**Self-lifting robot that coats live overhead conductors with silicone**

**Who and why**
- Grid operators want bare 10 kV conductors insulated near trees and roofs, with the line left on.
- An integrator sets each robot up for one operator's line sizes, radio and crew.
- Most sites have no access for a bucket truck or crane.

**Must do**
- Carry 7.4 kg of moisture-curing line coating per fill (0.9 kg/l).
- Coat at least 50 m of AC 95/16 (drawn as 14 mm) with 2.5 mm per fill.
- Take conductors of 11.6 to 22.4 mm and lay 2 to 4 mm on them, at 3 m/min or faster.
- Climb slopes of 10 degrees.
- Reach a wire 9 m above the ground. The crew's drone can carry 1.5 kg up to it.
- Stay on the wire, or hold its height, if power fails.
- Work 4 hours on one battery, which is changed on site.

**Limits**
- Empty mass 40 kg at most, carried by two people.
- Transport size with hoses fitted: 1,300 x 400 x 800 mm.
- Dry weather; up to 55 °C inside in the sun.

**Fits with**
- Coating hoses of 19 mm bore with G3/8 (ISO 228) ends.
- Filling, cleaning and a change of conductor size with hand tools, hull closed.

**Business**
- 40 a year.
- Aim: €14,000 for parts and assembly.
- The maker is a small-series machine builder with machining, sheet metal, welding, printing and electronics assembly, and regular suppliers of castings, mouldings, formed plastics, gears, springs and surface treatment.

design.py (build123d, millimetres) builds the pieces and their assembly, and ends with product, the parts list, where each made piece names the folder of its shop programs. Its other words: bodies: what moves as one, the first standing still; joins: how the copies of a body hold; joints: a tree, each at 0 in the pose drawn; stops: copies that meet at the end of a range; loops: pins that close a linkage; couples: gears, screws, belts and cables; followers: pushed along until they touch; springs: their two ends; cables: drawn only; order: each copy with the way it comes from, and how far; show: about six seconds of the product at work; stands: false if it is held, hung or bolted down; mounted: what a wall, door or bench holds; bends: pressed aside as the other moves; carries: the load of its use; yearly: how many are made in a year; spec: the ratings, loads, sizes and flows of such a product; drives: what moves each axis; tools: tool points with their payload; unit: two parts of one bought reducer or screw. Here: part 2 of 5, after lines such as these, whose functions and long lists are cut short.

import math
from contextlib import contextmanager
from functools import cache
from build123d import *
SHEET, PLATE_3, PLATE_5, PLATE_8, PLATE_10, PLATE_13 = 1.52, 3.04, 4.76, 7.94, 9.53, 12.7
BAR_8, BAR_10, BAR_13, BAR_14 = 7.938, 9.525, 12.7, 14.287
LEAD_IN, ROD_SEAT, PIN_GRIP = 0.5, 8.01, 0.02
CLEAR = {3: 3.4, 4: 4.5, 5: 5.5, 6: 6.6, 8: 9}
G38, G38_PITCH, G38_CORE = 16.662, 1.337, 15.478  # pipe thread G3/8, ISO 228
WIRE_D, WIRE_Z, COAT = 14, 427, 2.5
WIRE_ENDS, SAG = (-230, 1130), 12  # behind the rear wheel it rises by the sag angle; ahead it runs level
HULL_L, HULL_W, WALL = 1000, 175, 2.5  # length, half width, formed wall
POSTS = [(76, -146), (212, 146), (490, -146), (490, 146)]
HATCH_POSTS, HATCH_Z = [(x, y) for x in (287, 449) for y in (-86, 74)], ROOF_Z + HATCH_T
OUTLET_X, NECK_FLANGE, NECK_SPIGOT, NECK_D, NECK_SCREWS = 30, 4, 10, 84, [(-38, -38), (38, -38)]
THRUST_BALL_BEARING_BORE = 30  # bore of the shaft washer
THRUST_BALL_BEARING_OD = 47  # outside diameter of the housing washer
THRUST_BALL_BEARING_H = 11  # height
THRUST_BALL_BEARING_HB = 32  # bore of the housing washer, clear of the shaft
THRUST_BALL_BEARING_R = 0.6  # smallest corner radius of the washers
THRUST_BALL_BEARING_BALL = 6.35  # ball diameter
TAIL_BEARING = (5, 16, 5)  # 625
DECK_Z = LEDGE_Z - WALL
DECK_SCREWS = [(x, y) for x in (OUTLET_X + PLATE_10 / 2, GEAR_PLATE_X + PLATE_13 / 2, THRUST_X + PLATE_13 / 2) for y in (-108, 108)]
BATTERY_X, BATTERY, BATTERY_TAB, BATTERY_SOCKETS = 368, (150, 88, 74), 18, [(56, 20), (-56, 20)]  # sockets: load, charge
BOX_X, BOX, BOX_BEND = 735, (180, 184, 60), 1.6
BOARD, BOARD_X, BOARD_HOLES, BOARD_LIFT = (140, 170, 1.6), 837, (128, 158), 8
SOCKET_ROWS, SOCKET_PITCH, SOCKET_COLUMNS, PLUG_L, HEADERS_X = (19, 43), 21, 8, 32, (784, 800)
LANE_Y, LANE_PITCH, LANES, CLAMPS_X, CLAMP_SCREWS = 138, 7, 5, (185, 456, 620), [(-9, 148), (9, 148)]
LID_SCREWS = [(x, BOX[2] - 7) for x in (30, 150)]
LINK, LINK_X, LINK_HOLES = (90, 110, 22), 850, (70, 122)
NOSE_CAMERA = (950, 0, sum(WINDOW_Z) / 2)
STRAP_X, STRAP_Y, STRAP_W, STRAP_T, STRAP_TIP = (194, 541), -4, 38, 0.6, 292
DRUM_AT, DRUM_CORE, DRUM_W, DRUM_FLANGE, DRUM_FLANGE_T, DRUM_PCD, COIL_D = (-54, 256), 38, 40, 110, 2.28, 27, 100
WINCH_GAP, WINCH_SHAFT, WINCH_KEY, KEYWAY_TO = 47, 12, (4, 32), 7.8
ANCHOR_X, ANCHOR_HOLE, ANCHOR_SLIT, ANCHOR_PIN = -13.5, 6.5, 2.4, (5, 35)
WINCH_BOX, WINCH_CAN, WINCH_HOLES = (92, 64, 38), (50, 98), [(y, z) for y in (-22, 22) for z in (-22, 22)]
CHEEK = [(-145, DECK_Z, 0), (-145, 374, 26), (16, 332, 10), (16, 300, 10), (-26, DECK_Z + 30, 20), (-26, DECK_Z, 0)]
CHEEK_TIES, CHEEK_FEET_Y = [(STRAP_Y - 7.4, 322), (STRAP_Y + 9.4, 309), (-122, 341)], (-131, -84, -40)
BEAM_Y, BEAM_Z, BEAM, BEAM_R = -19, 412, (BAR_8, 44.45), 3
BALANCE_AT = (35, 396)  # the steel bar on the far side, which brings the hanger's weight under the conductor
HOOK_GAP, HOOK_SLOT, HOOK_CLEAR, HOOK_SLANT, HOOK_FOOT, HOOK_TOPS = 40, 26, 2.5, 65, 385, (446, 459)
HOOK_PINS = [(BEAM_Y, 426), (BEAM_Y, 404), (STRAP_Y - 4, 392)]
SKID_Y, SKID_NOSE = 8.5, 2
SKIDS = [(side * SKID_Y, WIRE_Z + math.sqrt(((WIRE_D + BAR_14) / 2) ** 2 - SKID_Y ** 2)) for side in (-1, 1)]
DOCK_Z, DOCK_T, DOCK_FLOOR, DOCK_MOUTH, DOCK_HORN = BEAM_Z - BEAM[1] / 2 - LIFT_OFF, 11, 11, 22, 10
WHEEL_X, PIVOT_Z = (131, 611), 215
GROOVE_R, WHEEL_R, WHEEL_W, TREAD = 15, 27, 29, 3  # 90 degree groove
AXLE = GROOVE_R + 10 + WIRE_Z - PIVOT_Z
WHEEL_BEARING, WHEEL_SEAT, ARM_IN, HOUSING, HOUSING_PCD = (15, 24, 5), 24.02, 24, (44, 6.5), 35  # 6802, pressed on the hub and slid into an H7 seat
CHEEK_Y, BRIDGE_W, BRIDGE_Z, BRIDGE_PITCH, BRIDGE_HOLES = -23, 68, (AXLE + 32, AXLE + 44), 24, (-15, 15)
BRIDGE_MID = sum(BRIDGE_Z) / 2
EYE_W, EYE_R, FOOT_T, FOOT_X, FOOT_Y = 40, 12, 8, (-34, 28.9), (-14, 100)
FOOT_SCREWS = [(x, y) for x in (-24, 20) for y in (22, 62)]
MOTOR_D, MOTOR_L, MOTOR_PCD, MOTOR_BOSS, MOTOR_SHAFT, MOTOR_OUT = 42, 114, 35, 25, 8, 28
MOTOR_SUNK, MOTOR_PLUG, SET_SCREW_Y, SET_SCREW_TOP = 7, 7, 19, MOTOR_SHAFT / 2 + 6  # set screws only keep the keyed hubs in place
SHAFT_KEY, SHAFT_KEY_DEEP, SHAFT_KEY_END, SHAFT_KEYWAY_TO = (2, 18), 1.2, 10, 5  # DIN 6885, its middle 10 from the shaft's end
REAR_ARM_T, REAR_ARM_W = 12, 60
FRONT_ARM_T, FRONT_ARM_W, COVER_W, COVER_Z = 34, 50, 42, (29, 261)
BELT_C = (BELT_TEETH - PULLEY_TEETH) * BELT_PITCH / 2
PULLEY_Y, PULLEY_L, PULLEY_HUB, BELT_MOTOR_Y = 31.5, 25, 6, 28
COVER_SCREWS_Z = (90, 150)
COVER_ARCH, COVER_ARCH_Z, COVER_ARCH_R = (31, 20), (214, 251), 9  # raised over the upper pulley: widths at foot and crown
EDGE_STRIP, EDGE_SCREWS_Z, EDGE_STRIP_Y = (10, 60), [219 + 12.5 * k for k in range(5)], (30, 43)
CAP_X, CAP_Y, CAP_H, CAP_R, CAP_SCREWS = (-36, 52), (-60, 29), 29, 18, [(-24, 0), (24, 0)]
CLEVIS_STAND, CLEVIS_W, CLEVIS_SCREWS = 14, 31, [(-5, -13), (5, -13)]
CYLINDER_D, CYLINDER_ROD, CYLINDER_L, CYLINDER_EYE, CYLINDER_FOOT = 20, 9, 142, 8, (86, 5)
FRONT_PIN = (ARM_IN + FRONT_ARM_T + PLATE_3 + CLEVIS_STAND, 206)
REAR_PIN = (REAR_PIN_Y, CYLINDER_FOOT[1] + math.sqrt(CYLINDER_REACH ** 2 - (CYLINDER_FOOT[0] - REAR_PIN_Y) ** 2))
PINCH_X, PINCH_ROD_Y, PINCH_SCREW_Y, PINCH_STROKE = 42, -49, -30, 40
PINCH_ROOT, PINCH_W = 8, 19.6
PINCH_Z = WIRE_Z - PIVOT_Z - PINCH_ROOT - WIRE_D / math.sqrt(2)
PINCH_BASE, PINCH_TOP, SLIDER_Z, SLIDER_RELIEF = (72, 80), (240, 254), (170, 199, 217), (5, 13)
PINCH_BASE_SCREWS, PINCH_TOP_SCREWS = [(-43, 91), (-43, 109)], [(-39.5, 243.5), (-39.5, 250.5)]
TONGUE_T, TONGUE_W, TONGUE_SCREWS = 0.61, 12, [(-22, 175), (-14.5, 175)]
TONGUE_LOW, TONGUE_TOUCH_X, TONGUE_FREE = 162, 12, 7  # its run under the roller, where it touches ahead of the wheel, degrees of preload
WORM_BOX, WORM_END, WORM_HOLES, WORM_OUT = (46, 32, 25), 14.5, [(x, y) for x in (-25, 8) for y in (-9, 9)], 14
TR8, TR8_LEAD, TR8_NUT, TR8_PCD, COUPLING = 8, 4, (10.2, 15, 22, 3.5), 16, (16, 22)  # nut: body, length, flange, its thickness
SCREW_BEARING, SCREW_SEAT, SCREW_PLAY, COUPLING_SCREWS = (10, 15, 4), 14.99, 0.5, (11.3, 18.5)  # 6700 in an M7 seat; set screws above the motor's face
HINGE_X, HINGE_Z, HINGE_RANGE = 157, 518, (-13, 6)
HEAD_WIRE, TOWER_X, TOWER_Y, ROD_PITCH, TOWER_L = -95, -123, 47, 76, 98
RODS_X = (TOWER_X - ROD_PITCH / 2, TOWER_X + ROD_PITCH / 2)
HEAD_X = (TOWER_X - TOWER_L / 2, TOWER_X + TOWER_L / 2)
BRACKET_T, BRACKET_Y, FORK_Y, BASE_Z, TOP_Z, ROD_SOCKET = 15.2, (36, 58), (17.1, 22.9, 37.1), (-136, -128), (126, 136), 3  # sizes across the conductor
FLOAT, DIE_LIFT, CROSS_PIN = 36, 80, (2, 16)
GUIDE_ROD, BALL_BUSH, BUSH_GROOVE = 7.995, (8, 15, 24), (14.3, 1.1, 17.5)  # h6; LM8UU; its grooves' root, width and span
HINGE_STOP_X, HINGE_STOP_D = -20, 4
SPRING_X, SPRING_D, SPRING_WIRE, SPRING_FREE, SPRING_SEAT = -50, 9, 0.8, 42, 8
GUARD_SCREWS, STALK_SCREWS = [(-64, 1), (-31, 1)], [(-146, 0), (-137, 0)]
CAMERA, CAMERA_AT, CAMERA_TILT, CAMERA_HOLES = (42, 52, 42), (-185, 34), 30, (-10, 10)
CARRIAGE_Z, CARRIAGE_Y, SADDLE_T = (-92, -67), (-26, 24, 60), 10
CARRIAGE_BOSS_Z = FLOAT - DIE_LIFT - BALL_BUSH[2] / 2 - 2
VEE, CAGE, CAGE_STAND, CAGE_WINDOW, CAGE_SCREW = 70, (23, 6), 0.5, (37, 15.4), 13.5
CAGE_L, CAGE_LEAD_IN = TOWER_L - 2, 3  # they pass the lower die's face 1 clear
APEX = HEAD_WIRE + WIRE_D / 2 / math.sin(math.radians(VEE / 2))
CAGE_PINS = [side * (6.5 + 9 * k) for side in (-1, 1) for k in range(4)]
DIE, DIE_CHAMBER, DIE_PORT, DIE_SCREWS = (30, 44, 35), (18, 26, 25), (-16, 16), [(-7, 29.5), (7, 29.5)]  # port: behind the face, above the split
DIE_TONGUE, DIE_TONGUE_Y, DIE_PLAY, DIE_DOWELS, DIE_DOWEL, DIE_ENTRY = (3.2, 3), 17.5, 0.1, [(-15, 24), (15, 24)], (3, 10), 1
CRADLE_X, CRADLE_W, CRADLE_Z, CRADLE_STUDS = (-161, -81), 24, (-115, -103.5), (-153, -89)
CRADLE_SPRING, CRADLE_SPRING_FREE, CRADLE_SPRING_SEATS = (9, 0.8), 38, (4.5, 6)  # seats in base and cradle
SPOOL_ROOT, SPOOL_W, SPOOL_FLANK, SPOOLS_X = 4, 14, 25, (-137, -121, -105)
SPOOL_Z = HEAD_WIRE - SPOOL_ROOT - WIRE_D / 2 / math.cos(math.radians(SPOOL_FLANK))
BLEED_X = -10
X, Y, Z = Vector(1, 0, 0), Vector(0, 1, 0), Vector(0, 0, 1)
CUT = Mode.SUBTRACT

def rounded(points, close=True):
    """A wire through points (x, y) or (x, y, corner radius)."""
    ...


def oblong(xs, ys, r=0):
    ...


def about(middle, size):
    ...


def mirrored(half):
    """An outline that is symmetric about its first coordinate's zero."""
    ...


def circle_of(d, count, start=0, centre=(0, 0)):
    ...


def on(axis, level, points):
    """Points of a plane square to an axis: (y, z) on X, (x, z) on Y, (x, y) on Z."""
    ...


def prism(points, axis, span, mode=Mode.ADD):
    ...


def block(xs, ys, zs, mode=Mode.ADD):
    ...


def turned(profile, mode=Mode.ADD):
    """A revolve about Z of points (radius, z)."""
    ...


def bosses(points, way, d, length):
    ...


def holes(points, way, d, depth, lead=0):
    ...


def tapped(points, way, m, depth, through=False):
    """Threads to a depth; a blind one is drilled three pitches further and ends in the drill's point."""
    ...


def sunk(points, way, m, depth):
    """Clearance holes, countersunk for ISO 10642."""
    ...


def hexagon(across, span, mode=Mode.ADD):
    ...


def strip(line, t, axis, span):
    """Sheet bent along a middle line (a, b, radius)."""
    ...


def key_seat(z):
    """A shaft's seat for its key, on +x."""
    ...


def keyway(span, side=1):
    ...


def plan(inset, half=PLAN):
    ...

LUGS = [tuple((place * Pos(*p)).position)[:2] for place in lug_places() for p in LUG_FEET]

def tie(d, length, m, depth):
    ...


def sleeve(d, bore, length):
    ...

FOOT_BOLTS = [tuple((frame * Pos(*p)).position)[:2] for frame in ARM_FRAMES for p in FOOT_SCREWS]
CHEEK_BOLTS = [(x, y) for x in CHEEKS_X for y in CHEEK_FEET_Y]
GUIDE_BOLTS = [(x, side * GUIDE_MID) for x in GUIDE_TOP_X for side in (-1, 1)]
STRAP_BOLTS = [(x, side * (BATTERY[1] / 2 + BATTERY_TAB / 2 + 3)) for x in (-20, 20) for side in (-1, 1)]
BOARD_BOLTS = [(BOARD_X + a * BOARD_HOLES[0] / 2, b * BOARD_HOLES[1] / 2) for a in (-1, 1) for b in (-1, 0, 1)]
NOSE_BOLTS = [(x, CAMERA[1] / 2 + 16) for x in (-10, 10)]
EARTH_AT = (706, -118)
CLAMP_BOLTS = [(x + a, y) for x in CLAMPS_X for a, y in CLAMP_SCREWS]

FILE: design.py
def make_deck():
    nose = [(x, y, r or 5) for x, y, r in plan(6)[2:5]]
    half = [(OUTLET_X, 128, 3), (66, 155, 8), (735, 155, 10), (750, HULL_W - 6, 8), *nose]
    windows = [oblong((50, 88), (-110, -20), 10), oblong((50, 88), (20, 110), 10), oblong((98, 150), (-138, -30), 10), oblong((175, 213), (-135, -20), 10), oblong((172, 280), (30, 118), 12), oblong((238, 280), (-135, -8), 10),
               oblong((296, 436), (76, 134), 12), oblong((296, 436), (-134, -76), 12), oblong((310, 426), (-28, 28), 12), oblong((460, 480), (-95, 138), 8), oblong((522, 560), (-135, -20), 10),
               oblong((508, 585), (8, 92), 12), oblong((512, 735), (118, 140), 10), oblong((598, 722), (26, 92), 12), oblong((660, 722), (-92, 12), 12), oblong((790, 885), (-66, 66), 12),
               *[[(748, side * 116, 8), (880, side * 116, 6), (835, side * 148, 20), (748, side * 148, 8)] for side in (-1, 1)], [(918, -92, 8), (958, -50, 8), (958, 16, 8), (918, 16, 8)]]
    with BuildPart() as deck:
        prism(half + [(x, -y, r) for x, y, r in half[::-1]], Z, (0, PLATE_5))
        for window in windows:
            prism(window, Z, (0, PLATE_5), CUT)
        holes(on(Z, 0, DECK_SCREWS + GUIDE_BOLTS + CHEEK_BOLTS + POSTS), Z, CLEAR[4], PLATE_5)
        holes(on(Z, 0, FOOT_BOLTS), Z, CLEAR[5], PLATE_5)
        sunk(on(Z, 0, HATCH_POSTS), Z, 4, PLATE_5)
        tapped(on(Z, PLATE_5, [(BATTERY_X + x, y) for x, y in STRAP_BOLTS] + [(NOSE_CAMERA[0] + x, y) for x, y in NOSE_BOLTS] + [EARTH_AT]), -Z, 4, PLATE_5, through=True)
        tapped(on(Z, PLATE_5, BOARD_BOLTS + LUGS + CLAMP_BOLTS), -Z, 3, PLATE_5, through=True)
    return deck.part


MID_BEND = BOX_BEND + SHEET / 2


def make_battery_tray():
    """Its two lips hold the pack endwise; the strap's screws go through it."""
    end = BATTERY[0] / 2 + 2.5
    with BuildPart() as tray:
        strip([(-end, 20, 0), (-end, SHEET / 2, MID_BEND), (end, SHEET / 2, MID_BEND), (end, 20, 0)], SHEET, Y, about(0, BATTERY[1] + 2 * BATTERY_TAB + 6))
        prism(oblong((-55, 55), (-28, 28), 10), Z, (0, SHEET), CUT)
        holes(on(Z, 0, STRAP_BOLTS), Z, CLEAR[4], SHEET)
    return tray.part


PAD = (50, 70, 3, 1)  # foam: length, width, free thickness, squeeze


def make_battery_strap():
    side, top = BATTERY[1] / 2 + 1.2, BATTERY[2] + PAD[2] - PAD[3] + SHEET / 2
    with BuildPart() as strap:
        strip(mirrored([(BATTERY[1] / 2 + BATTERY_TAB + 3, SHEET / 2, 0), (side, SHEET / 2, MID_BEND), (side, top, MID_BEND)]), SHEET, X, about(0, 60))
        holes(on(Z, 0, STRAP_BOLTS), Z, CLEAR[4], SHEET)
    return strap.part


def make_battery_pad():
    with BuildPart() as pad:
        prism(oblong(about(0, PAD[0]), about(0, PAD[1]), 3), Z, (0, PAD[2]))
    return pad.part


SOCKETS = [((k - (SOCKET_COLUMNS - 1) / 2) * SOCKET_PITCH, z) for z in SOCKET_ROWS for k in range(SOCKET_COLUMNS)]


def make_control_box():
    """A folded tray with open corners; x = 0 is the outside of the socket wall."""
    length, width, height = BOX
    relief, t = BOX_BEND + SHEET + 1.5, SHEET / 2
    with BuildPart() as box:
        strip([(t, height, 0), (t, t, MID_BEND), (length - t, t, MID_BEND), (length - t, height, 0)], SHEET, Y, about(0, width - 2 * relief))
        strip(mirrored([(width / 2 - t, height, 0), (width / 2 - t, t, MID_BEND)]), SHEET, X, (relief, length - relief))
        holes(on(X, 0, SOCKETS), X, 12.2, SHEET)
        holes(on(Z, 0, [(x - BOX_X, y) for x, y in BOARD_BOLTS]), Z, CLEAR[3], SHEET)
        holes(on(Y, -width / 2, LID_SCREWS), Y, 2.3, width)
    return box.part


LINK_BOLTS = [(LINK_X - BOX_X + a * LINK_HOLES[0] / 2, b * LINK_HOLES[1] / 2) for a in (-1, 1) for b in (-1, 1)]


def make_box_lid():
    length, width, height = BOX
    side, top = width / 2 + SHEET / 2, height + BOX_BEND + SHEET / 2
    with BuildPart() as lid:
        strip(mirrored([(side, height - 14, 0), (side, top, MID_BEND)]), SHEET, X, (0, length))
        holes(on(Y, -width, LID_SCREWS), Y, 3.4, 2 * width)
        holes(on(Z, height, LINK_BOLTS), Z, 2.3, 10)
    return lid.part


def make_control_board():
    with BuildPart() as board:
        prism(oblong(about(0, BOARD[0]), about(0, BOARD[1])), Z, (0, BOARD[2]))
        holes(on(Z, 0, [(x - BOARD_X, y) for x, y in BOARD_BOLTS]), Z, 3.2, BOARD[2])
    return board.part


def make_cable_clamp():
    """A comb on the deck; each lane's two cables are pushed down a slit into their seats."""
    lanes, top = [LANE_Y - LANE_PITCH * k for k in range(LANES)], SOCKET_ROWS[1] + 6
    with BuildPart() as clamp:
        prism(oblong((lanes[-1] - 6, LANE_Y + 5), (0, top), 1), X, about(0, 8))
        prism(oblong(about(0, 26), (LANE_Y, CLAMP_SCREWS[0][1] + 4), 3), Z, (0, 4))
        prism(oblong((lanes[-1] - 1, LANE_Y - 2), (4, 12), 2), X, about(0, 8), CUT)
        for y in lanes:
            prism([(y + a, z) for a, z in mirrored([(1.7, SOCKET_ROWS[0]), (1.7, top - 1.5), (2.7, top)])], X, about(0, 8), CUT)
            holes(on(X, -4, [(y, z) for z in SOCKET_ROWS]), X, 6 if y == lanes[-1] else 5, 8)
        holes(on(Z, 0, CLAMP_SCREWS), Z, CLEAR[3], 4)
    return clamp.part


def make_camera_bracket():
    side, height = CAMERA[1] / 2 + SHEET / 2, NOSE_CAMERA[2] - DECK_Z
    with BuildPart() as bracket:
        strip([(side + 24, SHEET / 2, 0), (side, SHEET / 2, MID_BEND), (side, height + 10, 0)], SHEET, X, about(0, 34))
        holes(on(Z, 0, NOSE_BOLTS), Z, CLEAR[4], SHEET)
        holes(on(Y, side - SHEET, [(x, height) for x in CAMERA_HOLES]), Y, CLEAR[3], 2 * SHEET)
    return bracket.part


# Winches and hanger

def make_winch_cheek():
    t = PLATE_8 / 2
    with BuildPart() as cheek:
        prism(CHEEK, X, (-t, t))
        prism(oblong((-134, -88), (DECK_Z + 19, 328), 8), X, (-t, t), CUT)
        prism([(-79, 290, 5), (-79, 346, 8), (-26, 332, 8), (-26, 290, 5)], X, (-t, t), CUT)
        holes(on(X, -t, [DRUM_AT]), X, WINCH_SHAFT + 2, PLATE_8)
        holes(on(X, -t, CHEEK_TIES), X, CLEAR[4], PLATE_8)
        tapped(on(X, -t, [(DRUM_AT[0] + y, DRUM_AT[1] + z) for y, z in WINCH_HOLES]), X, 4, PLATE_8, through=True)
        tapped([Vector(0, y, DECK_Z) for y in CHEEK_FEET_Y], Z, 4, 10)
    return cheek.part


def make_strap_guide():
    return tie(BAR_13, WINCH_GAP, 4, 12)


def make_dock():
    """The beam comes down into its V at the top of the lift, over the switch that stops the winch. Bare, like its seat on the cheek, it is the hull's first and last bond to the line."""
    (near, high), (far, low) = CHEEK_TIES[:2]
    notch = [(BEAM_Y + y, DOCK_Z + z, r) for y, z, r in mirrored([(DOCK_MOUTH / 2, DOCK_HORN, 1), (DOCK_FLOOR / 2, 0, 1)])]
    left, right, under = BEAM_Y - DOCK_MOUTH / 2 - 3, BEAM_Y + DOCK_MOUTH / 2 + 3, DOCK_Z - DOCK_T
    with BuildPart() as dock:
        prism([(right, DOCK_Z + DOCK_HORN, 1), *notch, (left, DOCK_Z + DOCK_HORN, 1), (left + 3, under, 3), (BEAM_Y + 9, under, 1), (BEAM_Y + 9, high + 8, 3), (near - 5, high + 4, 3), (near - 5, high - 4, 4),
               (far - 1, low - 7, 4), (far + 7, low - 3, 4), (BEAM_Y + 20, DOCK_Z - 14, 20)], X, about(0, PLATE_13))
        holes(on(X, -PLATE_13 / 2, CHEEK_TIES[:2]), X, CLEAR[4], PLATE_13)
        tapped([Vector(0, BEAM_Y, DOCK_Z)], -Z, 8, DOCK_T, through=True)
    return dock.part


def make_drum_core():
    """The strap's sewn eye slides into the keyhole, with a pin in it that can't pass the slit."""
    with BuildPart() as core:
        bosses([Z * (-DRUM_W / 2)], Z, DRUM_CORE, DRUM_W)
        holes([Z * (DRUM_W / 2)], -Z, WINCH_SHAFT + 0.02, DRUM_W, LEAD_IN)
        block((0, KEYWAY_TO), about(0, WINCH_KEY[0]), about(0, DRUM_W), CUT)
        holes([Vector(ANCHOR_X, 0, DRUM_W / 2)], -Z, ANCHOR_HOLE, DRUM_W)
        block((-DRUM_CORE, ANCHOR_X), about(0, ANCHOR_SLIT), about(0, DRUM_W), CUT)
        for side in (-1, 1):
            tapped(on(Z, side * DRUM_W / 2, circle_of(DRUM_PCD, 3)), Z * -side, 3, 8)
    return core.part


def make_drum_flange():
    with BuildPart() as flange:
        bosses([Vector()], Z, DRUM_FLANGE, DRUM_FLANGE_T)
        holes([Vector()], Z, WINCH_SHAFT + 4.4, DRUM_FLANGE_T)
        holes(on(Z, 0, circle_of(74, 6)), Z, 22, DRUM_FLANGE_T)
        sunk(on(Z, DRUM_FLANGE_T, circle_of(DRUM_PCD, 3)), -Z, 3, DRUM_FLANGE_T)
    return flange.part


def hook_plate(top, spots):
    """The conductor enters by the long slanted slot and lies under the two skids, clear of the plate's edge."""
    centre = Vector(0, WIRE_Z + (WIRE_D - HOOK_SLOT) / 2 + HOOK_CLEAR)
    slot = Plane((0, centre.X, centre.Y), x_dir=(0, math.cos(math.radians(HOOK_SLANT)), -math.sin(math.radians(HOOK_SLANT))), z_dir=X)
    back, lip, crown = BEAM_Y - 8, BALANCE_AT[0] + 7, (15 if top == HOOK_TOPS[0] else 9)
    with BuildPart() as plate:
        prism([(back, 398, 6), (-14, HOOK_FOOT, 6), (lip - 9, HOOK_FOOT, 0), (lip, 392, 5), (lip, 400, 8), (23, 436, 12), (crown, top, 9), (-crown, top, 9), (back, 434, 8)], X, (0, PLATE_3))
        extrude(slot * Face(rounded(oblong((-HOOK_SLOT / 2, 80), about(0, HOOK_SLOT), HOOK_SLOT / 2))), amount=2 * PLATE_3, both=True, mode=CUT)
        holes(on(X, 0, HOOK_PINS + SKIDS + spots), X, CLEAR[4], PLATE_3)
        if top == HOOK_TOPS[1]:  # eye for the drone's line
            holes([Z * (top - 10)], X, 10, PLATE_3)
    return plate.part


def make_inner_hook():
    return hook_plate(HOOK_TOPS[0], [BALANCE_AT])


def make_outer_hook():
    return hook_plate(HOOK_TOPS[1], [])


def make_strap_pin():
    return sleeve(BAR_8, CLEAR[4], HOOK_GAP)


def make_skid():
    """Lies along the strands like the saddle of a suspension clamp: soft, bare and eased at its ends."""
    r = BAR_14 / 2
    with BuildPart() as skid:
        turned([(CLEAR[4] / 2, 0), (r - 0.8, 0), (r, SKID_NOSE), (r, HOOK_GAP - SKID_NOSE), (r - 0.8, HOOK_GAP), (CLEAR[4] / 2, HOOK_GAP)])
    return skid.part


BEAM_X = (STRAP_X[0] + HOOK_GAP / 2 + PLATE_3, STRAP_X[1] - HOOK_GAP / 2 - PLATE_3)


def make_beam():
    length = BEAM_X[1] - BEAM_X[0]
    with BuildPart() as beam:
        prism(oblong(about(BEAM_Y, BEAM[0]), about(BEAM_Z, BEAM[1]), BEAM_R), X, (0, length))
        tapped(on(X, 0, HOOK_PINS[:2]), X, 4, 12)
        tapped(on(X, length, HOOK_PINS[:2]), -X, 4, 12)
    return beam.part


def make_balance_bar():
    return tie(BAR_10, BEAM_X[1] - BEAM_X[0], 4, 12)


# Arms

def make_arm_foot():
    """Carries the arm's pivot and the cylinder's foot; +y is the side to which the arm swings."""
    floor = DECK_Z - PIVOT_Z
    eye, fork = EYE_W / 2 + 1.05, 5.1
    with BuildPart() as foot:
        prism(oblong(FOOT_X, FOOT_Y, 3), Z, (floor, floor + FOOT_T))
        for xs in ((FOOT_X[0], -eye), (eye, FOOT_X[1])):
            prism(oblong(xs, (FOOT_Y[0], -FOOT_Y[0]), 3), Z, (floor, EYE_R))
        for xs in ((-CLEVIS_W / 2 - 2, -fork), (fork, 20 - fork)):
            prism(oblong(xs, about(CYLINDER_FOOT[0], 16), 2), Z, (floor, CYLINDER_FOOT[1] + 7))
        prism(oblong((-12, 8), (24, 60), 6), Z, (floor, 0), CUT)
        holes([X * FOOT_X[1]], -X, 10.02, FOOT_X[1])
        tapped([X * -eye], -X, 8, -FOOT_X[0] - eye, through=True)
        holes([Vector(20 - fork, *CYLINDER_FOOT)], -X, 6.02, 15)
        tapped([Vector(-fork, *CYLINDER_FOOT)], -X, 5, 13, through=True)
        tapped(on(Z, floor, FOOT_SCREWS), Z, 5, FOOT_T, through=True)
    return foot.part


def knee(side, outer):
    """The arm's bent lower end, with the eye for two flanged bushes."""
    prism([(side * y, z, r) for y, z, r in ((-EYE_R, -EYE_R, EYE_R), (6, -EYE_R, EYE_R), (outer, 18, 0), (outer, 28, 0), (ARM_IN, 28, 0), (ARM_IN, 16, 7), (-EYE_R, EYE_R, 10))], X, about(0, EYE_W))
    holes([X * (EYE_W / 2)], -X, 12, EYE_W)


HINGE = (HINGE_X - WHEEL_X[0], HINGE_Z - PIVOT_Z)
HEAD_FRAME = Pos(HINGE_X, 0, HINGE_Z) * Rot(Y=SAG)
REAR_MID = ARM_IN + REAR_ARM_T / 2


def stop_pin_at(angle):
    return HINGE[0] + HINGE_STOP_X * math.cos(math.radians(SAG + angle)), HINGE[1] - HINGE_STOP_X * math.sin(math.radians(SAG + angle))


def make_rear_arm():
    back, half, top = ARM_IN + REAR_ARM_T, BRIDGE_W / 2, BRIDGE_Z[1]
    low, high = (stop_pin_at(a) for a in HINGE_RANGE)
    with BuildPart() as arm:
        knee(1, back)
        prism([(-EYE_W / 2, 22), (EYE_W / 2, 22), (EYE_W / 2, 30, 20), (REAR_ARM_W / 2, 60, 20), (REAR_ARM_W / 2, AXLE - 34, 10), (half + 1, AXLE - 24, 10), (half + 1, HINGE[1] + 11, 9), (-4, HINGE[1] + 15, 7), (-4, top, 4),
               (-half, top, 2), (-half, AXLE - 24, 10), (-REAR_ARM_W / 2, AXLE - 34, 10), (-REAR_ARM_W / 2, 60, 20), (-EYE_W / 2, 30, 20)], Y, (ARM_IN, back))
        prism(oblong((-16, 16), (62, 130), 10), Y, (ARM_IN, back), CUT)
        holes([Vector(0, ARM_IN, AXLE)], Y, WHEEL_SEAT, WHEEL_BEARING[2], LEAD_IN)
        holes([Vector(0, ARM_IN, AXLE)], Y, WHEEL_BEARING[1] - 3, REAR_ARM_T)
        holes([Vector(0, back, AXLE)], -Y, MOTOR_BOSS + 0.1, 3, LEAD_IN)
        sunk(on(Y, ARM_IN, circle_of(MOTOR_PCD, 4, 45, (0, AXLE))), Y, 3, REAR_ARM_T)
        holes(on(Y, back, [(x, BRIDGE_MID) for x in BRIDGE_HOLES]), -Y, CLEAR[5], REAR_ARM_T)
        tapped(on(Y, back, [(x, REAR_PIN[1] + z) for x, z in CLEVIS_SCREWS]), -Y, 4, REAR_ARM_T, through=True)
        holes(on(Y, ARM_IN, [HINGE]), Y, 10, REAR_ARM_T)
        holes(on(Y, ARM_IN, [((low[0] + high[0]) / 2, (low[1] + high[1]) / 2)]), Y, round(math.dist(low, high) + HINGE_STOP_D + 0.05, 1), REAR_ARM_T)  # the head's two stops
        holes([Vector(HINGE[0] + SPRING_X, REAR_MID, top)], -Z, SPRING_D + 0.8, 2)
        tapped([Vector(half + 1, EDGE_STRIP_Y[0], z) for z in EDGE_SCREWS_Z], -X, 3, 5.5)
    return arm.part


FRONT_BACK = -ARM_IN - FRONT_ARM_T
MOTOR_Z = AXLE - BELT_C
BELT_MOTOR_SCREWS = circle_of(MOTOR_PCD, 4, 0, (0, MOTOR_Z))  # beside and between the belt's runs, so they are tightened with it on


def make_front_arm():
    """A channel: the toothed belt runs up inside it, round an island that takes the screws."""
    half, floor = FRONT_ARM_W / 2, -ARM_IN - MOTOR_SUNK
    with BuildPart() as arm:
        knee(-1, -FRONT_BACK)
        prism(mirrored([(EYE_W / 2, 18, 0), (EYE_W / 2, 22, 10), (half, 32, 10), (half, BRIDGE_Z[1], 0)]), Y, (FRONT_BACK, -ARM_IN))
        prism(oblong((-16.6, 16.6), (MOTOR_Z - 19, AXLE + 20.5), 5), Y, (FRONT_BACK, floor), CUT)
        prism(oblong(about(0, MOTOR_PCD + 6.8), about(MOTOR_Z, 8), 3.3), Y, (FRONT_BACK, floor), CUT)
        prism(oblong(about(0, 8), about(MOTOR_Z, MOTOR_PCD + 8), 3.3), Y, (FRONT_BACK, floor), CUT)
        prism(oblong((-9, 9), (MOTOR_Z + 24, AXLE - 22), 4), Y, (FRONT_BACK, floor))
        holes([Vector(0, -ARM_IN, AXLE)], -Y, WHEEL_SEAT, WHEEL_BEARING[2], LEAD_IN)
        holes([Vector(0, -ARM_IN, AXLE)], -Y, WHEEL_BEARING[1] - 3, MOTOR_SUNK)
        holes([Vector(0, -ARM_IN, MOTOR_Z)], -Y, MOTOR_D + 1.2, BELT_MOTOR_Y - ARM_IN, LEAD_IN)  # the motor shifts 0.5 each way to set the belt
        holes([Vector(0, -ARM_IN, MOTOR_Z)], -Y, MOTOR_BOSS + 1.2, MOTOR_SUNK)
        holes(on(Y, floor, BELT_MOTOR_SCREWS), Y, 4.1, MOTOR_SUNK)
        holes(on(Y, FRONT_BACK, [(x, BRIDGE_MID) for x in BRIDGE_HOLES]), Y, CLEAR[5], FRONT_ARM_T)
        holes(on(Y, FRONT_BACK, [(x, BRIDGE_MID) for x in BRIDGE_HOLES]), Y, 9.6, FRONT_ARM_T - 8)
        tapped(on(Y, FRONT_BACK, [(0, z) for z in COVER_SCREWS_Z] + [(x, FRONT_PIN[1] + z) for x, z in CLEVIS_SCREWS]), Y, 4, 10)
        for m, points in ((4, PINCH_BASE_SCREWS), (3, PINCH_TOP_SCREWS)):
            tapped(on(X, half, points), -X, m, half - 16.6, through=True)
        holes([Vector(-half, -PULLEY_Y - PULLEY_L + PULLEY_HUB / 2, z) for z in (MOTOR_Z, AXLE)], X, 5.5, 10)  # for the key to the pulleys' set screws
        tapped([Vector(-half, -EDGE_STRIP_Y[1], z) for z in EDGE_SCREWS_Z], X, 3, 5.5)
    return arm.part


def make_belt_cover():
    with BuildPart() as cover:
        prism(oblong(about(0, COVER_W), COVER_Z, 3), Y, (-PLATE_3, 0))
        prism(mirrored([(COVER_ARCH[0] / 2, COVER_ARCH_Z[0], 1), (COVER_ARCH[1] / 2, COVER_ARCH_Z[1], COVER_ARCH_R)]), Y, (-PLATE_5, 0))
        holes(on(Y, 0, [(0, z) for z in COVER_SCREWS_Z] + [(x, FRONT_PIN[1] + z) for x, z in CLEVIS_SCREWS]), -Y, CLEAR[4], PLATE_3)
    return cover.part


def make_edge_strip():
    """Guards the edge of an arm that faces the hanger; z = 0 lies on the arm."""
    middle = sum(EDGE_SCREWS_Z) / len(EDGE_SCREWS_Z)
    with BuildPart() as guard:
        prism(oblong(about(middle, EDGE_STRIP[1]), about(0, EDGE_STRIP[0]), 2), Z, (0, SHEET))
        holes([X * z for z in EDGE_SCREWS_Z], Z, CLEAR[3], SHEET)
    return guard.part


def make_clevis():
    """y = 0 lies on the arm's back, z = 0 at the pin."""
    fork = 5.1
    with BuildPart() as clevis:
        prism(oblong(about(0, CLEVIS_W), (-19, 7), 2), Y, (0, 5))
        for xs in ((-CLEVIS_W / 2, -fork), (fork, 20 - fork)):
            prism(oblong(xs, (-7, 7), 2), Y, (0, CLEVIS_STAND + 7))
        holes([Vector(20 - fork, CLEVIS_STAND, 0)], -X, 6.02, 15)
        tapped([Vector(-fork, CLEVIS_STAND, 0)], -X, 5, 12, through=True)
        holes(on(Y, 0, CLEVIS_SCREWS), Y, CLEAR[4], 5)
    return clevis.part


def make_bridge():
    """Joins arm and cheek over the wheel; z = 0 at its screws."""
    height = BRIDGE_Z[1] - BRIDGE_Z[0]
    with BuildPart() as bridge:
        block(about(0, BRIDGE_W), (CHEEK_Y, ARM_IN), about(0, height))
        tapped([Vector(k * BRIDGE_PITCH, CHEEK_Y, 0) for k in (-1, 0, 1)], Y, 5, 10)
        tapped([Vector(x, ARM_IN, 0) for x in BRIDGE_HOLES], -Y, 5, 11)
        tapped(on(Z, height / 2, CAP_SCREWS), -Z, 4, height, through=True)
    return bridge.part


def make_wheel_cheek():
    """z = 0 on the wheel's axis."""
    half = BRIDGE_W / 2
    with BuildPart() as cheek:
        prism(mirrored([(half, BRIDGE_Z[1] - AXLE, 2), (half, -WHEEL_R, 18)]), Y, (-PLATE_5, 0))
        holes(on(Y, 0, [(k * BRIDGE_PITCH, BRIDGE_MID - AXLE) for k in (-1, 0, 1)]), -Y, CLEAR[5], PLATE_5)
        holes(on(Y, 0, circle_of(HOUSING_PCD, 4)), -Y, CLEAR[3], PLATE_5)
    return cheek.part


def make_bearing_housing():
    with BuildPart() as housing:
        bosses([Vector()], Z, *HOUSING)
        holes([Z * HOUSING[1]], -Z, WHEEL_SEAT, HOUSING[1] - 1, LEAD_IN)
        holes([Vector()], Z, WHEEL_BEARING[1] - 3, 1)
        tapped(on(Z, HOUSING[1], circle_of(HOUSING_PCD, 4)), -Z, 3, HOUSING[1], through=True)
    return housing.part


def groove_line(depth):
    """The wheel's V from rim to rim, a depth under the tread."""
    half, root = WHEEL_W / 2, GROOVE_R - depth * math.sqrt(2)
    return [(r, side * z) for side in (-1, 1) for r, z in ((WHEEL_R - depth, half), (WHEEL_R - depth, WHEEL_R - depth - root), (root + 1.5, 1.5))[::-side]]


def make_wheel_hub():
    """+z is the arm's side; the drive shaft goes into that end."""
    journal, shoulder, half = WHEEL_BEARING[0] / 2, 8.8, WHEEL_W / 2
    near, far = CHEEK_Y + 1, ARM_IN + WHEEL_BEARING[2]
    with BuildPart() as hub:
        turned([(0, near), (journal - LEAD_IN, near), (journal, near + LEAD_IN), (journal, near + WHEEL_BEARING[2]), (shoulder, near + WHEEL_BEARING[2]), (shoulder, -half), *groove_line(TREAD),
                (11, half), (11, ARM_IN - 1), (shoulder, ARM_IN - 1), (shoulder, ARM_IN), (journal, ARM_IN), (journal, far - LEAD_IN), (journal - LEAD_IN, far), (0, far)])
        holes([Z * far], -Z, MOTOR_SHAFT + 0.02, far - near, LEAD_IN)
        keyway((near, far))
        tapped([Vector(0, 11, SET_SCREW_Y)], -Y, 4, 11, through=True)
    return hub.part


def make_wheel_tread():
    with BuildPart() as tread:
        turned(groove_line(0) + groove_line(TREAD)[::-1])
    return tread.part


STUB_L = PULLEY_Y + PULLEY_L - 8


def rod(length, d=BAR_8):
    r = d / 2
    with BuildPart() as bar:
        turned([(0, 0), (r - LEAD_IN, 0), (r, LEAD_IN), (r, length - LEAD_IN), (r - LEAD_IN, length), (0, length)])
    return bar.part


STUB_KEYS = (SHAFT_KEY_END, STUB_L - SHAFT_KEY_END)


def make_stub_shaft():
    """Takes the belt's torque to the front wheel, by a key at each end."""
    with BuildPart() as shaft:
        add(rod(STUB_L))
        for z in STUB_KEYS:
            key_seat(z)
    return shaft.part


def make_arm_cap():
    """The rounded hood over the front wheel; z = 0 lies on the bridge."""
    side = lambda t: [(CAP_Y[0] + t, 0), (CAP_Y[0] + t, CAP_H - t, CAP_R - t), (CAP_Y[1] - t, CAP_H - t, 8 - t), (CAP_Y[1] - t, 0)]
    with BuildPart() as cap:
        prism(side(0), X, CAP_X)
        chamfer([e for k in (0, -1) for e in cap.faces().sort_by(Axis.X)[k].edges() if e.center().Z > 1], 1.2)
        prism(side(2.5), X, (CAP_X[0] + 2.5, CAP_X[1] - 2.5), CUT)
        bosses(on(Z, 0, CAP_SCREWS), Z, 13, CAP_H - 1)
        holes(on(Z, 4, CAP_SCREWS), Z, 8.5, CAP_H)
        holes(on(Z, 0, CAP_SCREWS), Z, CLEAR[4], 4)
    return cap.part


# Pinch roller

PINCH_ROD, PINCH_SCREW = (PINCH_X, PINCH_ROD_Y), (PINCH_X, PINCH_SCREW_Y)
PINCH_MOTOR_HOLES = [(PINCH_X + y, PINCH_SCREW_Y - x) for x, y in WORM_HOLES]


def screw_bearing_seat(top):
    holes([top], -Z, SCREW_SEAT, SCREW_BEARING[2], LEAD_IN)
    holes([top], -Z, SCREW_BEARING[1] - 1.5, 8)


def make_pinch_base():
    side = FRONT_ARM_W / 2
    with BuildPart() as base:
        prism(oblong((side, PINCH_X + 16), (-57, 2), 2), Z, PINCH_BASE)
        prism(oblong((side, side + 4.5), (-55, -34), 2), Z, (PINCH_BASE[0], 115))
        holes(on(X, side, PINCH_BASE_SCREWS), X, CLEAR[4], 4.5)
        screw_bearing_seat(Vector(*PINCH_SCREW, PINCH_BASE[1]))
        holes(on(Z, PINCH_BASE[1], PINCH_MOTOR_HOLES), -Z, CLEAR[3], 10)
        holes(on(Z, PINCH_BASE[1], [PINCH_ROD]), -Z, ROD_SEAT, PINCH_BASE[1] - PINCH_ROD_Z[0], 0.3)
    return base.part


def make_pinch_top():
    side = FRONT_ARM_W / 2
    with BuildPart() as top:
        prism(oblong((side, PINCH_X + 7), (-57, -21), 2), Z, PINCH_TOP)
        holes(on(X, side, PINCH_TOP_SCREWS), X, CLEAR[3], 30)
        holes(on(Z, PINCH_TOP[0], [PINCH_ROD]), Z, ROD_SEAT, 7, 0.3)
        holes(on(Z, PINCH_TOP[0], [PINCH_SCREW]), Z, 7, 14)
        tapped(on(Z, PINCH_TOP[1], [PINCH_SCREW]), -Z, 8, 7.5, through=True)
    return top.part


PINCH_ROD_Z = (PINCH_BASE[1] - 6, PINCH_TOP[0] + 6.8)
PINCH_STOP_Z = SLIDER_Z[1] - 1 - PINCH_STROKE - CROSS_PIN[0] / 2

def make_pinch_rod():
    with BuildPart() as bar:
        add(rod(PINCH_ROD_Z[1] - PINCH_ROD_Z[0]))
        holes([Vector(BAR_8 / 2, 0, PINCH_STOP_Z - PINCH_ROD_Z[0])], -X, CROSS_PIN[0], BAR_8)
    return bar.part


SLIDER_X, SLIDER_FACE = about(PINCH_X, 24), -10


def make_pinch_slider():
    """Its face leans back above the roller, clear of the thickest conductor."""
    back, down = SLIDER_RELIEF
    with BuildPart() as slider:
        prism([(-57, SLIDER_Z[1]), (-57, SLIDER_Z[2]), (SLIDER_FACE - back, SLIDER_Z[2]), (SLIDER_FACE, SLIDER_Z[2] - down), (SLIDER_FACE, SLIDER_Z[0]), (-37.5, SLIDER_Z[0]), (-37.5, SLIDER_Z[1], 3.5)], X, SLIDER_X)
        holes(on(Z, SLIDER_Z[2], [PINCH_ROD]), -Z, 10, 20)
        holes(on(Z, SLIDER_Z[0], [PINCH_SCREW]), Z, TR8_NUT[0] + 0.2, 50)
        tapped(on(Z, SLIDER_Z[0], circle_of(TR8_PCD, 2, 0, PINCH_SCREW)), Z, 3, 8)
        tapped([Vector(PINCH_X, SLIDER_FACE, PINCH_Z)], -Y, 5, 16, through=True)
        tapped(on(X, SLIDER_X[1], TONGUE_SCREWS), -X, 3, 6)
    return slider.part


def make_pinch_roller():
    half = PINCH_W / 2
    with BuildPart() as roller:
        turned([(3.05, -half), (PINCH_ROOT + 8, -half), (PINCH_ROOT + 8, -8), (PINCH_ROOT + 1.5, -1.5), (PINCH_ROOT + 1.5, 1.5), (PINCH_ROOT + 8, 8), (PINCH_ROOT + 8, half), (3.05, half)])
    return roller.part


def make_contact_tongue():
    """Holds the frame at line potential. It trails under the roller to the conductor close by the wheel, sprung 5 against it, and more as the line rises ahead. x = 0 lies on the slider."""
    t, crest, touch, root = TONGUE_T, TONGUE_TOUCH_X - SLIDER_X[1], WIRE_Z - PIVOT_Z - WIRE_D / 2, about(TONGUE_SCREWS[0][1], 9)
    with BuildPart() as tongue:
        strip([(t / 2, root[1], 0), (t / 2, TONGUE_LOW, 3), (crest + 14, TONGUE_LOW, 3), (crest + 1, touch + 2, 4), (crest - 9, touch - 4, 0)], t, Y, about(0, TONGUE_W))
        block((0, t), (TONGUE_SCREWS[0][0] - 4, 0), root)
        holes(on(X, 0, TONGUE_SCREWS), X, CLEAR[3], t)
    return tongue.part


def make_coupling():
    """Joins a lead screw's 6 end (z = 0) and a worm motor's 6 shaft. Its shoulder stands on a ball bearing, which keeps the thrust off the motor."""
    r, length, journal = COUPLING[0] / 2, COUPLING[1], SCREW_BEARING[0] / 2
    with BuildPart() as coupling:
        turned([(0, 0), (r, 0), (r, length - 7.5), (5.7, length - 7.5), (5.7, length - 7), (journal, length - 7), (journal, length - LEAD_IN), (journal - LEAD_IN, length), (0, length)])
        holes([Z * length], -Z, 6.02, length, 0.3)
        tapped([Vector(r, 0, length + 1 - z) for z in COUPLING_SCREWS], -X, 4, r, through=True)
    return coupling.part


# Coating head

RODS = [(x, TOWER_Y) for x in RODS_X]
DIE_SCREW_AT = (TOWER_X, TOWER_Y)
BASE_MOTOR_HOLES = [(TOWER_X - y, TOWER_Y + x) for x, y in WORM_HOLES]
RETAINER_SCREWS = [(TOWER_X + x, TOWER_Y) for x in (-13, 13)]


def make_head_bracket():
    """Forked over the rear arm's lug; the tower floats through two ball bushes, since plain ones this short would lock."""
    half, nose = BRACKET_T / 2, 9
    with BuildPart() as bracket:
        prism([(HEAD_X[0], BRACKET_Y[0], 2), (HEAD_X[1] - 2, BRACKET_Y[0], 4), (HEAD_X[1] + 2, FORK_Y[0], 2), (nose, FORK_Y[0]), (nose, FORK_Y[1]), (-38, FORK_Y[1], 3.5), (-38, FORK_Y[2], 3.5), (nose, FORK_Y[2]),
               (nose, 49), (-60, 49, 8), (HEAD_X[1], BRACKET_Y[1], 8), (HEAD_X[0], BRACKET_Y[1], 8)], Z, (-half, half))
        holes(on(Z, half, RODS), -Z, BALL_BUSH[1] + 0.02, BRACKET_T, 0.3)
        holes(on(Z, half, [DIE_SCREW_AT]), -Z, TR8 + 2, BRACKET_T)
        holes([Y * FORK_Y[0]], Y, 8.02, 10)
        tapped([Y * FORK_Y[2]], Y, 6, 12, through=True)
        holes([Vector(HINGE_STOP_X, FORK_Y[0], 0)], Y, HINGE_STOP_D - PIN_GRIP, 32)
        holes([Vector(SPRING_X, REAR_MID, -half)], Z, SPRING_D + 3, SPRING_SEAT)
        tapped(on(Y, FORK_Y[0], GUARD_SCREWS[:1]), Y, 4, 7)
        tapped(on(Y, FORK_Y[0], GUARD_SCREWS[1:]), Y, 4, 6, through=True)
        tapped(on(Y, BRACKET_Y[0], STALK_SCREWS), Y, 3, 8)
    return bracket.part


def make_spring_guard():
    with BuildPart() as guard:
        prism([(-72, 8, 2), (-25, 8, 2), (-25, -8, 3), (-72, -20, 4)], Y, (-SHEET, 0))
        holes(on(Y, 0, GUARD_SCREWS), -Y, CLEAR[4], SHEET)
    return guard.part


CAMERA_PLACE = Pos(CAMERA_AT[0], BRACKET_Y[0] - PLATE_5 - CAMERA[1] / 2, CAMERA_AT[1]) * Rot(Y=CAMERA_TILT)
CAMERA_SCREWS = [(p.X, p.Z) for p in ((CAMERA_PLACE * Pos(x)).position for x in CAMERA_HOLES)]


def make_camera_stalk():
    with BuildPart() as stalk:
        prism([(-130, -7, 3), (-130, 7, 3), (-148, 14, 10), (-198, 51, 5), (-205, 38, 5), (-172, 17, 10), (-154, -7, 3)], Y, (-PLATE_5, 0))
        holes(on(Y, 0, STALK_SCREWS + CAMERA_SCREWS), -Y, CLEAR[3], PLATE_5)
    return stalk.part


ROD_Z = (BASE_Z[1] - ROD_SOCKET, TOP_Z[0] + ROD_SOCKET)
CROSS_PIN_Z = BALL_BUSH[2] / 2 + FLOAT + CROSS_PIN[0] / 2


def make_guide_rod():
    """Hardened shafting for the ball bushes, ordered to length with its ends tapped and its cross hole."""
    length = ROD_Z[1] - ROD_Z[0]
    with BuildPart() as bar:
        add(rod(length, GUIDE_ROD))
        tapped([Vector()], Z, 4, 10)
        tapped([Z * length], -Z, 4, 10)
        holes([Vector(0, GUIDE_ROD / 2, CROSS_PIN_Z - ROD_Z[0])], -Y, CROSS_PIN[0], GUIDE_ROD)
    return bar.part


def make_top_plate():
    with BuildPart() as plate:
        prism(oblong((RODS_X[0] - 8, RODS_X[1] + 8), about(TOWER_Y, 22), 8), Z, TOP_Z)
        holes(on(Z, TOP_Z[0], RODS), Z, ROD_SEAT, ROD_SOCKET, 0.3)
        holes(on(Z, TOP_Z[0], RODS), Z, CLEAR[4], 10)
        holes(on(Z, TOP_Z[0], [DIE_SCREW_AT]), Z, TAIL_BEARING[1], TAIL_BEARING[2], LEAD_IN)
        holes(on(Z, TOP_Z[0], [DIE_SCREW_AT]), Z, 12, 10)
        tapped(on(Z, TOP_Z[0], RETAINER_SCREWS), Z, 3, 10, through=True)
    return plate.part


def make_bearing_retainer():
    with BuildPart() as retainer:
        prism(oblong(about(0, 35), about(0, 20), 9), Z, (-SHEET, 0))
        holes([Vector()], -Z, 13, SHEET)
        holes([X * (x - TOWER_X) for x, _ in RETAINER_SCREWS], -Z, CLEAR[3], SHEET)
    return retainer.part


LOWER_DIE_SCREWS = [(y, HEAD_WIRE - z) for y, z in DIE_SCREWS]
UPPER_DIE_SCREWS = [(y, HEAD_WIRE + z) for y, z in DIE_SCREWS]


def make_head_base():
    """Carries the rods, the motor, the lower guide and the lower die half."""
    with BuildPart() as base:
        prism(oblong(HEAD_X, (-18, CARRIAGE_Y[2] + 2), 2), Z, BASE_Z)
        prism(oblong((HEAD_X[0], HEAD_X[0] + 9), (-16, 16), 2), Z, (BASE_Z[0], HEAD_WIRE - 21))
        prism(oblong((HEAD_X[1] - 7, HEAD_X[1]), (21, 38), 2), Z, (BASE_Z[0], CARRIAGE_Z[0] - 4))
        holes(on(Z, BASE_Z[1], RODS), -Z, ROD_SEAT, ROD_SOCKET, 0.3)
        holes(on(Z, BASE_Z[1], RODS), -Z, CLEAR[4], 8)
        screw_bearing_seat(Vector(*DIE_SCREW_AT, BASE_Z[1]))
        holes(on(Z, BASE_Z[1], BASE_MOTOR_HOLES), -Z, CLEAR[3], 8)
        for d, depth in ((5.2, 8), (CRADLE_SPRING[0] + 0.8, CRADLE_SPRING_SEATS[0])):
            holes(on(Z, BASE_Z[1], [(x, 0) for x in CRADLE_STUDS]), -Z, d, depth)
        tapped(on(X, HEAD_X[0], LOWER_DIE_SCREWS), X, 4, 9, through=True)
    return base.part


def vee(side, along, out):
    """A point (y, z) along one face of the upper V, and out from it."""
    s, c = math.sin(math.radians(VEE / 2)), math.cos(math.radians(VEE / 2))
    return side * (along * s + out * c), APEX - along * c + out * s


def cage_place(side):
    """A cage's frame: x along the conductor, z out from the V."""
    out = Vector(0, *vee(side, 0, 1)) - Vector(0, *vee(side, 0, 0))
    return Plane((TOWER_X, *vee(side, 0, CAGE_STAND)), x_dir=X * side, z_dir=out).location


CAGE_HOLES = [(side * (CAGE_L / 2 - 4.5), CAGE_SCREW) for side in (-1, 1)]


def make_carriage():
    """Slides on the rods; two saddles reach over the conductor and hold the cages and the upper die half."""
    back = CAGE_STAND + CAGE[1]
    notch = mirrored([(*vee(1, -2, back), 1.7), (*vee(1, CAGE[0] + 3, back), 0)])
    with BuildPart() as carriage:
        block(HEAD_X, CARRIAGE_Y[1:], CARRIAGE_Z)
        for xs, top in (((HEAD_X[0], HEAD_X[0] + SADDLE_T), HEAD_WIRE + DIE[2]), ((HEAD_X[1] - SADDLE_T, HEAD_X[1]), CARRIAGE_Z[1])):
            prism([(CARRIAGE_Y[0], HEAD_WIRE + 0.5), (CARRIAGE_Y[0], CARRIAGE_Z[1] - 12), (-14, top), (CARRIAGE_Y[1], top), (CARRIAGE_Y[1], HEAD_WIRE + 0.5)], X, xs)
        prism(notch, X, HEAD_X, CUT)
        for x in (HEAD_X[0] + SADDLE_T, HEAD_X[1] - SADDLE_T):  # the cutter's radius in the corners
            side = 1 if x < TOWER_X else -1
            prism([(x, CARRIAGE_Y[1] - 6), (x, CARRIAGE_Y[1], 5), (x + 6 * side, CARRIAGE_Y[1]), (x + 6 * side, CARRIAGE_Y[1] + 1), (x - side, CARRIAGE_Y[1] + 1), (x - side, CARRIAGE_Y[1] - 6)], Z, CARRIAGE_Z)
        bosses(on(Z, CARRIAGE_Z[1], RODS), Z, 15, CARRIAGE_BOSS_Z - CARRIAGE_Z[1])
        holes(on(Z, CARRIAGE_BOSS_Z, RODS), -Z, 10, 40)
        holes(on(Z, CARRIAGE_Z[0], [DIE_SCREW_AT]), Z, TR8_NUT[0] + 0.2, 25)
        tapped(on(Z, CARRIAGE_Z[0], circle_of(TR8_PCD, 2, 0, DIE_SCREW_AT)), Z, 3, 8)
        tapped(on(X, HEAD_X[0], UPPER_DIE_SCREWS), X, 4, SADDLE_T, through=True)
        holes(on(X, HEAD_X[0], [(y, HEAD_WIRE + z) for y, z in DIE_DOWELS]), X, DIE_DOWEL[0] - PIN_GRIP, SADDLE_T)
        for side in (-1, 1):
            for x, y in CAGE_HOLES:
                at = Plane(cage_place(side) * Pos(x, y, CAGE[1]))
                tapped([at.origin], at.z_dir, 3, 5)
    return carriage.part


def make_roller_cage():
    """One face of the V: two groups of four pins, each with five bearings."""
    with BuildPart() as cage:
        prism(mirrored([(CAGE_L / 2, 0), (CAGE_L / 2, CAGE[0] - CAGE_LEAD_IN), (CAGE_L / 2 - CAGE_LEAD_IN, CAGE[0])]), Z, (0, CAGE[1]))
        for side in (-1, 1):
            prism(oblong(about(side * 20, CAGE_WINDOW[0]), about(CAGE[0] / 2, CAGE_WINDOW[1]), 1.6), Z, (0, CAGE[1]), CUT)
        holes([Vector(x, CAGE[0], CAGE[1] / 2) for x in CAGE_PINS], -Y, 3 - PIN_GRIP, CAGE[0])
        sunk(on(Z, 0, CAGE_HOLES), Z, 3, CAGE[1])
    return cage.part


def make_die_half():
    """x = 0 is its mounting face, z = 0 the split. The conductor enters by the close bore, and leaves coated by the wide one.
    That outlet is always open, so the chamber holds about 0.7 bar and lifts with 65 N, half the closing force.
    A tongue on one side enters the other half's groove: it centres the bores and seals the split. Two dowels set the upper half true to the V."""
    (length, width, height), (tongue, proud) = DIE, DIE_TONGUE
    with BuildPart() as die:
        prism(mirrored([(width / 2, 0), (width / 2, height - 6), (width / 2 - 6, height)]), X, (-length, 0))
        prism(oblong(about(DIE_PORT[0], DIE_CHAMBER[0]), about(0, DIE_CHAMBER[1]), 3.5), Z, (0, DIE_CHAMBER[2]), CUT)
        prism([(DIE_TONGUE_Y + y, z) for y, z in mirrored([(tongue / 2, 0), (tongue / 2, LEAD_IN - proud), (tongue / 2 - LEAD_IN, -proud)])], X, (1 - length, -1))
        block((-length, 0), about(-DIE_TONGUE_Y, tongue + DIE_PLAY), (0, proud + 0.3), CUT)
        holes(on(X, 0, DIE_DOWELS), -X, DIE_DOWEL[0] + 0.02, DIE_DOWEL[1] / 2 + 1)
        holes([Vector()], -X, WIRE_D + 0.6, 10, DIE_ENTRY)
        holes([X * -length], X, WIRE_D + 2 * COAT, 10)
        holes([Vector(DIE_PORT[0], width / 2, DIE_PORT[1])], -Y, G38, (width - DIE_CHAMBER[1]) / 2 + 4)
        holes(on(X, 0, DIE_SCREWS), -X, CLEAR[4], length)
        tapped([Vector(BLEED_X, 0, height)], -Z, 4, height - DIE_CHAMBER[2], through=True)
    return die.part


def make_cradle():
    """Slides on its two studs; springs press its spools up, so the die shuts on any conductor."""
    with BuildPart() as cradle:
        prism(oblong(CRADLE_X, about(0, CRADLE_W), 3), Z, CRADLE_Z)
        prism(oblong((SPOOLS_X[0] - 10, SPOOLS_X[-1] + 10), about(0, SPOOL_W + 0.4), 3.3), Z, CRADLE_Z, CUT)
        holes([Vector(x, -CRADLE_W / 2, SPOOL_Z) for x in SPOOLS_X], Y, 3 - PIN_GRIP, CRADLE_W)
        tapped([Vector(x, 0, CRADLE_Z[1]) for x in CRADLE_STUDS], -Z, 5, CRADLE_Z[1] - CRADLE_Z[0], through=True)
        holes([Vector(x, 0, CRADLE_Z[0]) for x in CRADLE_STUDS], Z, CRADLE_SPRING[0] + 0.8, CRADLE_SPRING_SEATS[1])
    return cradle.part


def make_spool():
    """A V roller of the lower guide; it runs dry on its pin."""
    half, rise = SPOOL_W / 2, math.tan(math.radians(SPOOL_FLANK))
    with BuildPart() as spool:
        turned([(1.55, -half), *[(SPOOL_ROOT + min(abs(z), half - 1) * rise, z) for z in (-half, 1 - half, -1.2, 1.2, half - 1, half)], (1.55, half)])
    return spool.part


# Bought parts, to their catalogue sizes

KEY = {3: 2.5, 4: 3, 5: 4, 6: 5, 8: 6}
SMALL_KEY = {3: 2, 4: 2.5, 5: 3, 6: 4}
NUT_HEIGHT = {4: 3.2, 5: 4.7}


@cache
def make_screw(kind, m, length):
    """ISO 4762 cap, ISO 7380 button, ISO 10642 countersunk and ISO 4026 set screws, and tapping screws."""
    tip = [(0, -length), (0.39 * m, -length), (m / 2, 0.12 * m - length)]
    with BuildPart() as screw:
        if kind == "Cap":
            head = {3: 5.5, 4: 7, 5: 8.5, 6: 10}[m] / 2
            turned([*tip, (m / 2, 0), (head, 0), (head, 0.9 * m), (head - 0.1 * m, m), (0, m)])
            hexagon(KEY[m], (0.45 * m, m), CUT)
        elif kind == "Button":
            turned([*tip, (m / 2, 0), (0.95 * m, 0), (0.95 * m, 0.08 * m), (0.72 * m, 0.45 * m, 0.6 * m), (0.39 * m, 0.55 * m), (0, 0.55 * m)])
            hexagon(SMALL_KEY[m], (0.22 * m, m), CUT)
        elif kind == "Countersunk":
            turned([*tip, (m / 2, -0.62 * m), (1.12 * m, 0), (0, 0)])
            hexagon(SMALL_KEY[m], (-0.44 * m, 1), CUT)
        elif kind == "Set":
            turned([*tip, (m / 2, 0), (0, 0)])
            hexagon(m / 2, (-0.45 * m, 1), CUT)
        else:
            turned([*tip, (m / 2, 0), (2.8, 0), (2.8, 2.2, 1.2), (0, 2.2)])
            block((-1.4, 1.4), (-0.35, 0.35), (1, 3), CUT)
            block((-0.35, 0.35), (-1.4, 1.4), (1, 3), CUT)
    return screw.part


SHOULDER_SCREWS = {6: (20, 5, 9.5, 10, 4.5), 8: (20, 6, 11, 13, 5.5), 10: (50, 8, 13, 16, 7)}  # ISO 7379: length, thread, its length, head, its height


def make_shoulder_screw(d):
    length, m, thread, head, height = SHOULDER_SCREWS[d]
    with BuildPart() as screw:
        turned([(0, -thread), (0.4 * m, -thread), (m / 2, 0.6 - thread), (m / 2, 0), (d / 2 - 0.01, 0), (d / 2 - 0.01, length), (head / 2, length), (head / 2, length + height - 0.5), (head / 2 - 0.5, length + height), (0, length + height)])
        hexagon(d / 2, (length + 0.4 * height, length + height), CUT)
    return screw.part


def make_nut(m, across, height):
    with BuildPart() as nut:
        hexagon(across, (0, height))
        holes([Vector()], Z, m, height)
    return nut.part


def make_lock_nut(m, across, height):
    with BuildPart() as nut:
        hexagon(across, (0, NUT_HEIGHT[m]))
        bosses([Vector()], Z, across - 0.6, height)
        holes([Vector()], Z, m, height)
    return nut.part


def make_pin(d, length):
    with BuildPart() as pin:
        turned([(0, 0), (0.42 * d, 0), (d / 2, 0.15 * d), (d / 2, length - 0.15 * d), (0.42 * d, length), (0, length)])
    return pin.part


def make_spring_pin():
    d, length = CROSS_PIN
    with BuildPart() as pin:
        turned([(0.3 * d, 0), (0.4 * d, 0), (d / 2, 0.45), (d / 2, length - 0.45), (0.4 * d, length), (0.3 * d, length)])
        block(about(0, 0.24), (-d, 0), (0, length), CUT)
    return pin.part


def make_circlip():
    """DIN 471, sprung into its groove; its gap faces -y."""
    inner, lug, back, hole, wide, gap = BUSH_GROOVE[0] / 2, 3.6, 2.2, 1.7, 3.4, 3.3
    across = (gap + wide) / 2
    with BuildPart() as ring:
        with BuildSketch() as flat:
            with Locations((0, 0.2 * back)):
                Circle(inner + 0.8 * back)
            with Locations((-across, -0.6 * inner), (across, -0.6 * inner)):
                Rectangle(wide, inner + lug, align=(Align.CENTER, Align.MAX))
            Circle(inner + lug, mode=Mode.INTERSECT)
            Circle(inner, mode=CUT)
            Rectangle(gap, inner + 2 * lug, align=(Align.CENTER, Align.MAX), mode=CUT)
            fillet(flat.vertices(), 0.15 * back)
            down = math.sqrt((inner + lug - hole) ** 2 - across ** 2)
            with Locations((-across, -down), (across, -down)):
                Circle(hole / 2, mode=CUT)
        extrude(amount=1)
    return ring.part


def make_linear_ball_bush():
    (bore, outside, length), (root, width, span) = BALL_BUSH, BUSH_GROOVE
    r, half = outside / 2, length / 2
    side = [(r, span / 2 - width), (root / 2, span / 2 - width), (root / 2, span / 2), (r, span / 2), (r, half - 0.3), (r - 0.3, half), (6.1, half), (6.1, half - 0.45), (bore / 2 + 0.02, half - 0.45)]
    with BuildPart() as bush:
        turned([(a, half + z) for a, z in side] + [(a, half - z) for a, z in side[::-1]])
    return bush.part


def make_encoder_magnet():
    with BuildPart() as magnet:
        turned([(0, 0), (1.85, 0), (2, 0.15), (2, 2.85), (1.85, 3), (0, 3)])
    return magnet.part


def make_stud(m, length):
    with BuildPart() as stud:
        bosses([Vector()], -Z, m, length)
    return stud.part


def make_insert():
    with BuildPart() as insert:
        turned(oblong((1.5, 2), (-4, 0)))
    return insert.part


def make_standoff(m, across, height, stud):
    with BuildPart() as standoff:
        hexagon(across, (0, height))
        bosses([Vector()], -Z, m, stud)
        holes([Z * height], -Z, m, height - 1.5)
    return standoff.part


def make_bush(bore, outside, length, flange):
    with BuildPart() as bush:
        turned([(bore / 2 + 0.01, 1 - length), (outside / 2 - 0.3, 1 - length), (outside / 2, 1.8 - length), (outside / 2, 0), (flange / 2, 0), (flange / 2, 1), (bore / 2 + 0.01, 1)])
    return bush.part


def make_inner_ring(bore, outside, width):
    return sleeve(bore + 0.32 * (outside - bore), bore, width)


def make_outer_ring(bore, outside, width):
    seal, race = (bore + 0.32 * (outside - bore)) / 2 + 0.03, outside / 2 - 0.12 * (outside - bore)
    with BuildPart() as ring:
        turned([(seal, 0.3), (race, 0.3), (race, 0), (outside / 2, 0), (outside / 2, width), (race, width), (race, width - 0.3), (seal, width - 0.3)])
    return ring.part


def thrust_ball_bearing_helper(bore, outside):
    with BuildPart() as washer:
        Cylinder(outside / 2, (THRUST_BALL_BEARING_H - 0.55 * THRUST_BALL_BEARING_BALL) / 2, align=(Align.CENTER, Align.CENTER, Align.MIN))
        Cylinder(bore / 2, THRUST_BALL_BEARING_H, mode=Mode.SUBTRACT)
        fillet(washer.edges().filter_by(GeomType.CIRCLE).group_by(Axis.Z)[0], THRUST_BALL_BEARING_R)
        with Locations((0, 0, THRUST_BALL_BEARING_H / 2 + 0.02 * THRUST_BALL_BEARING_BALL - 0.02)):
            Torus((THRUST_BALL_BEARING_BORE + THRUST_BALL_BEARING_OD) / 4, 0.52 * THRUST_BALL_BEARING_BALL, mode=Mode.SUBTRACT)  # the groove that the balls run in
    return washer.part


def make_thrust_ball_bearing_housing_washer():
    return thrust_ball_bearing_helper(THRUST_BALL_BEARING_HB, THRUST_BALL_BEARING_OD)
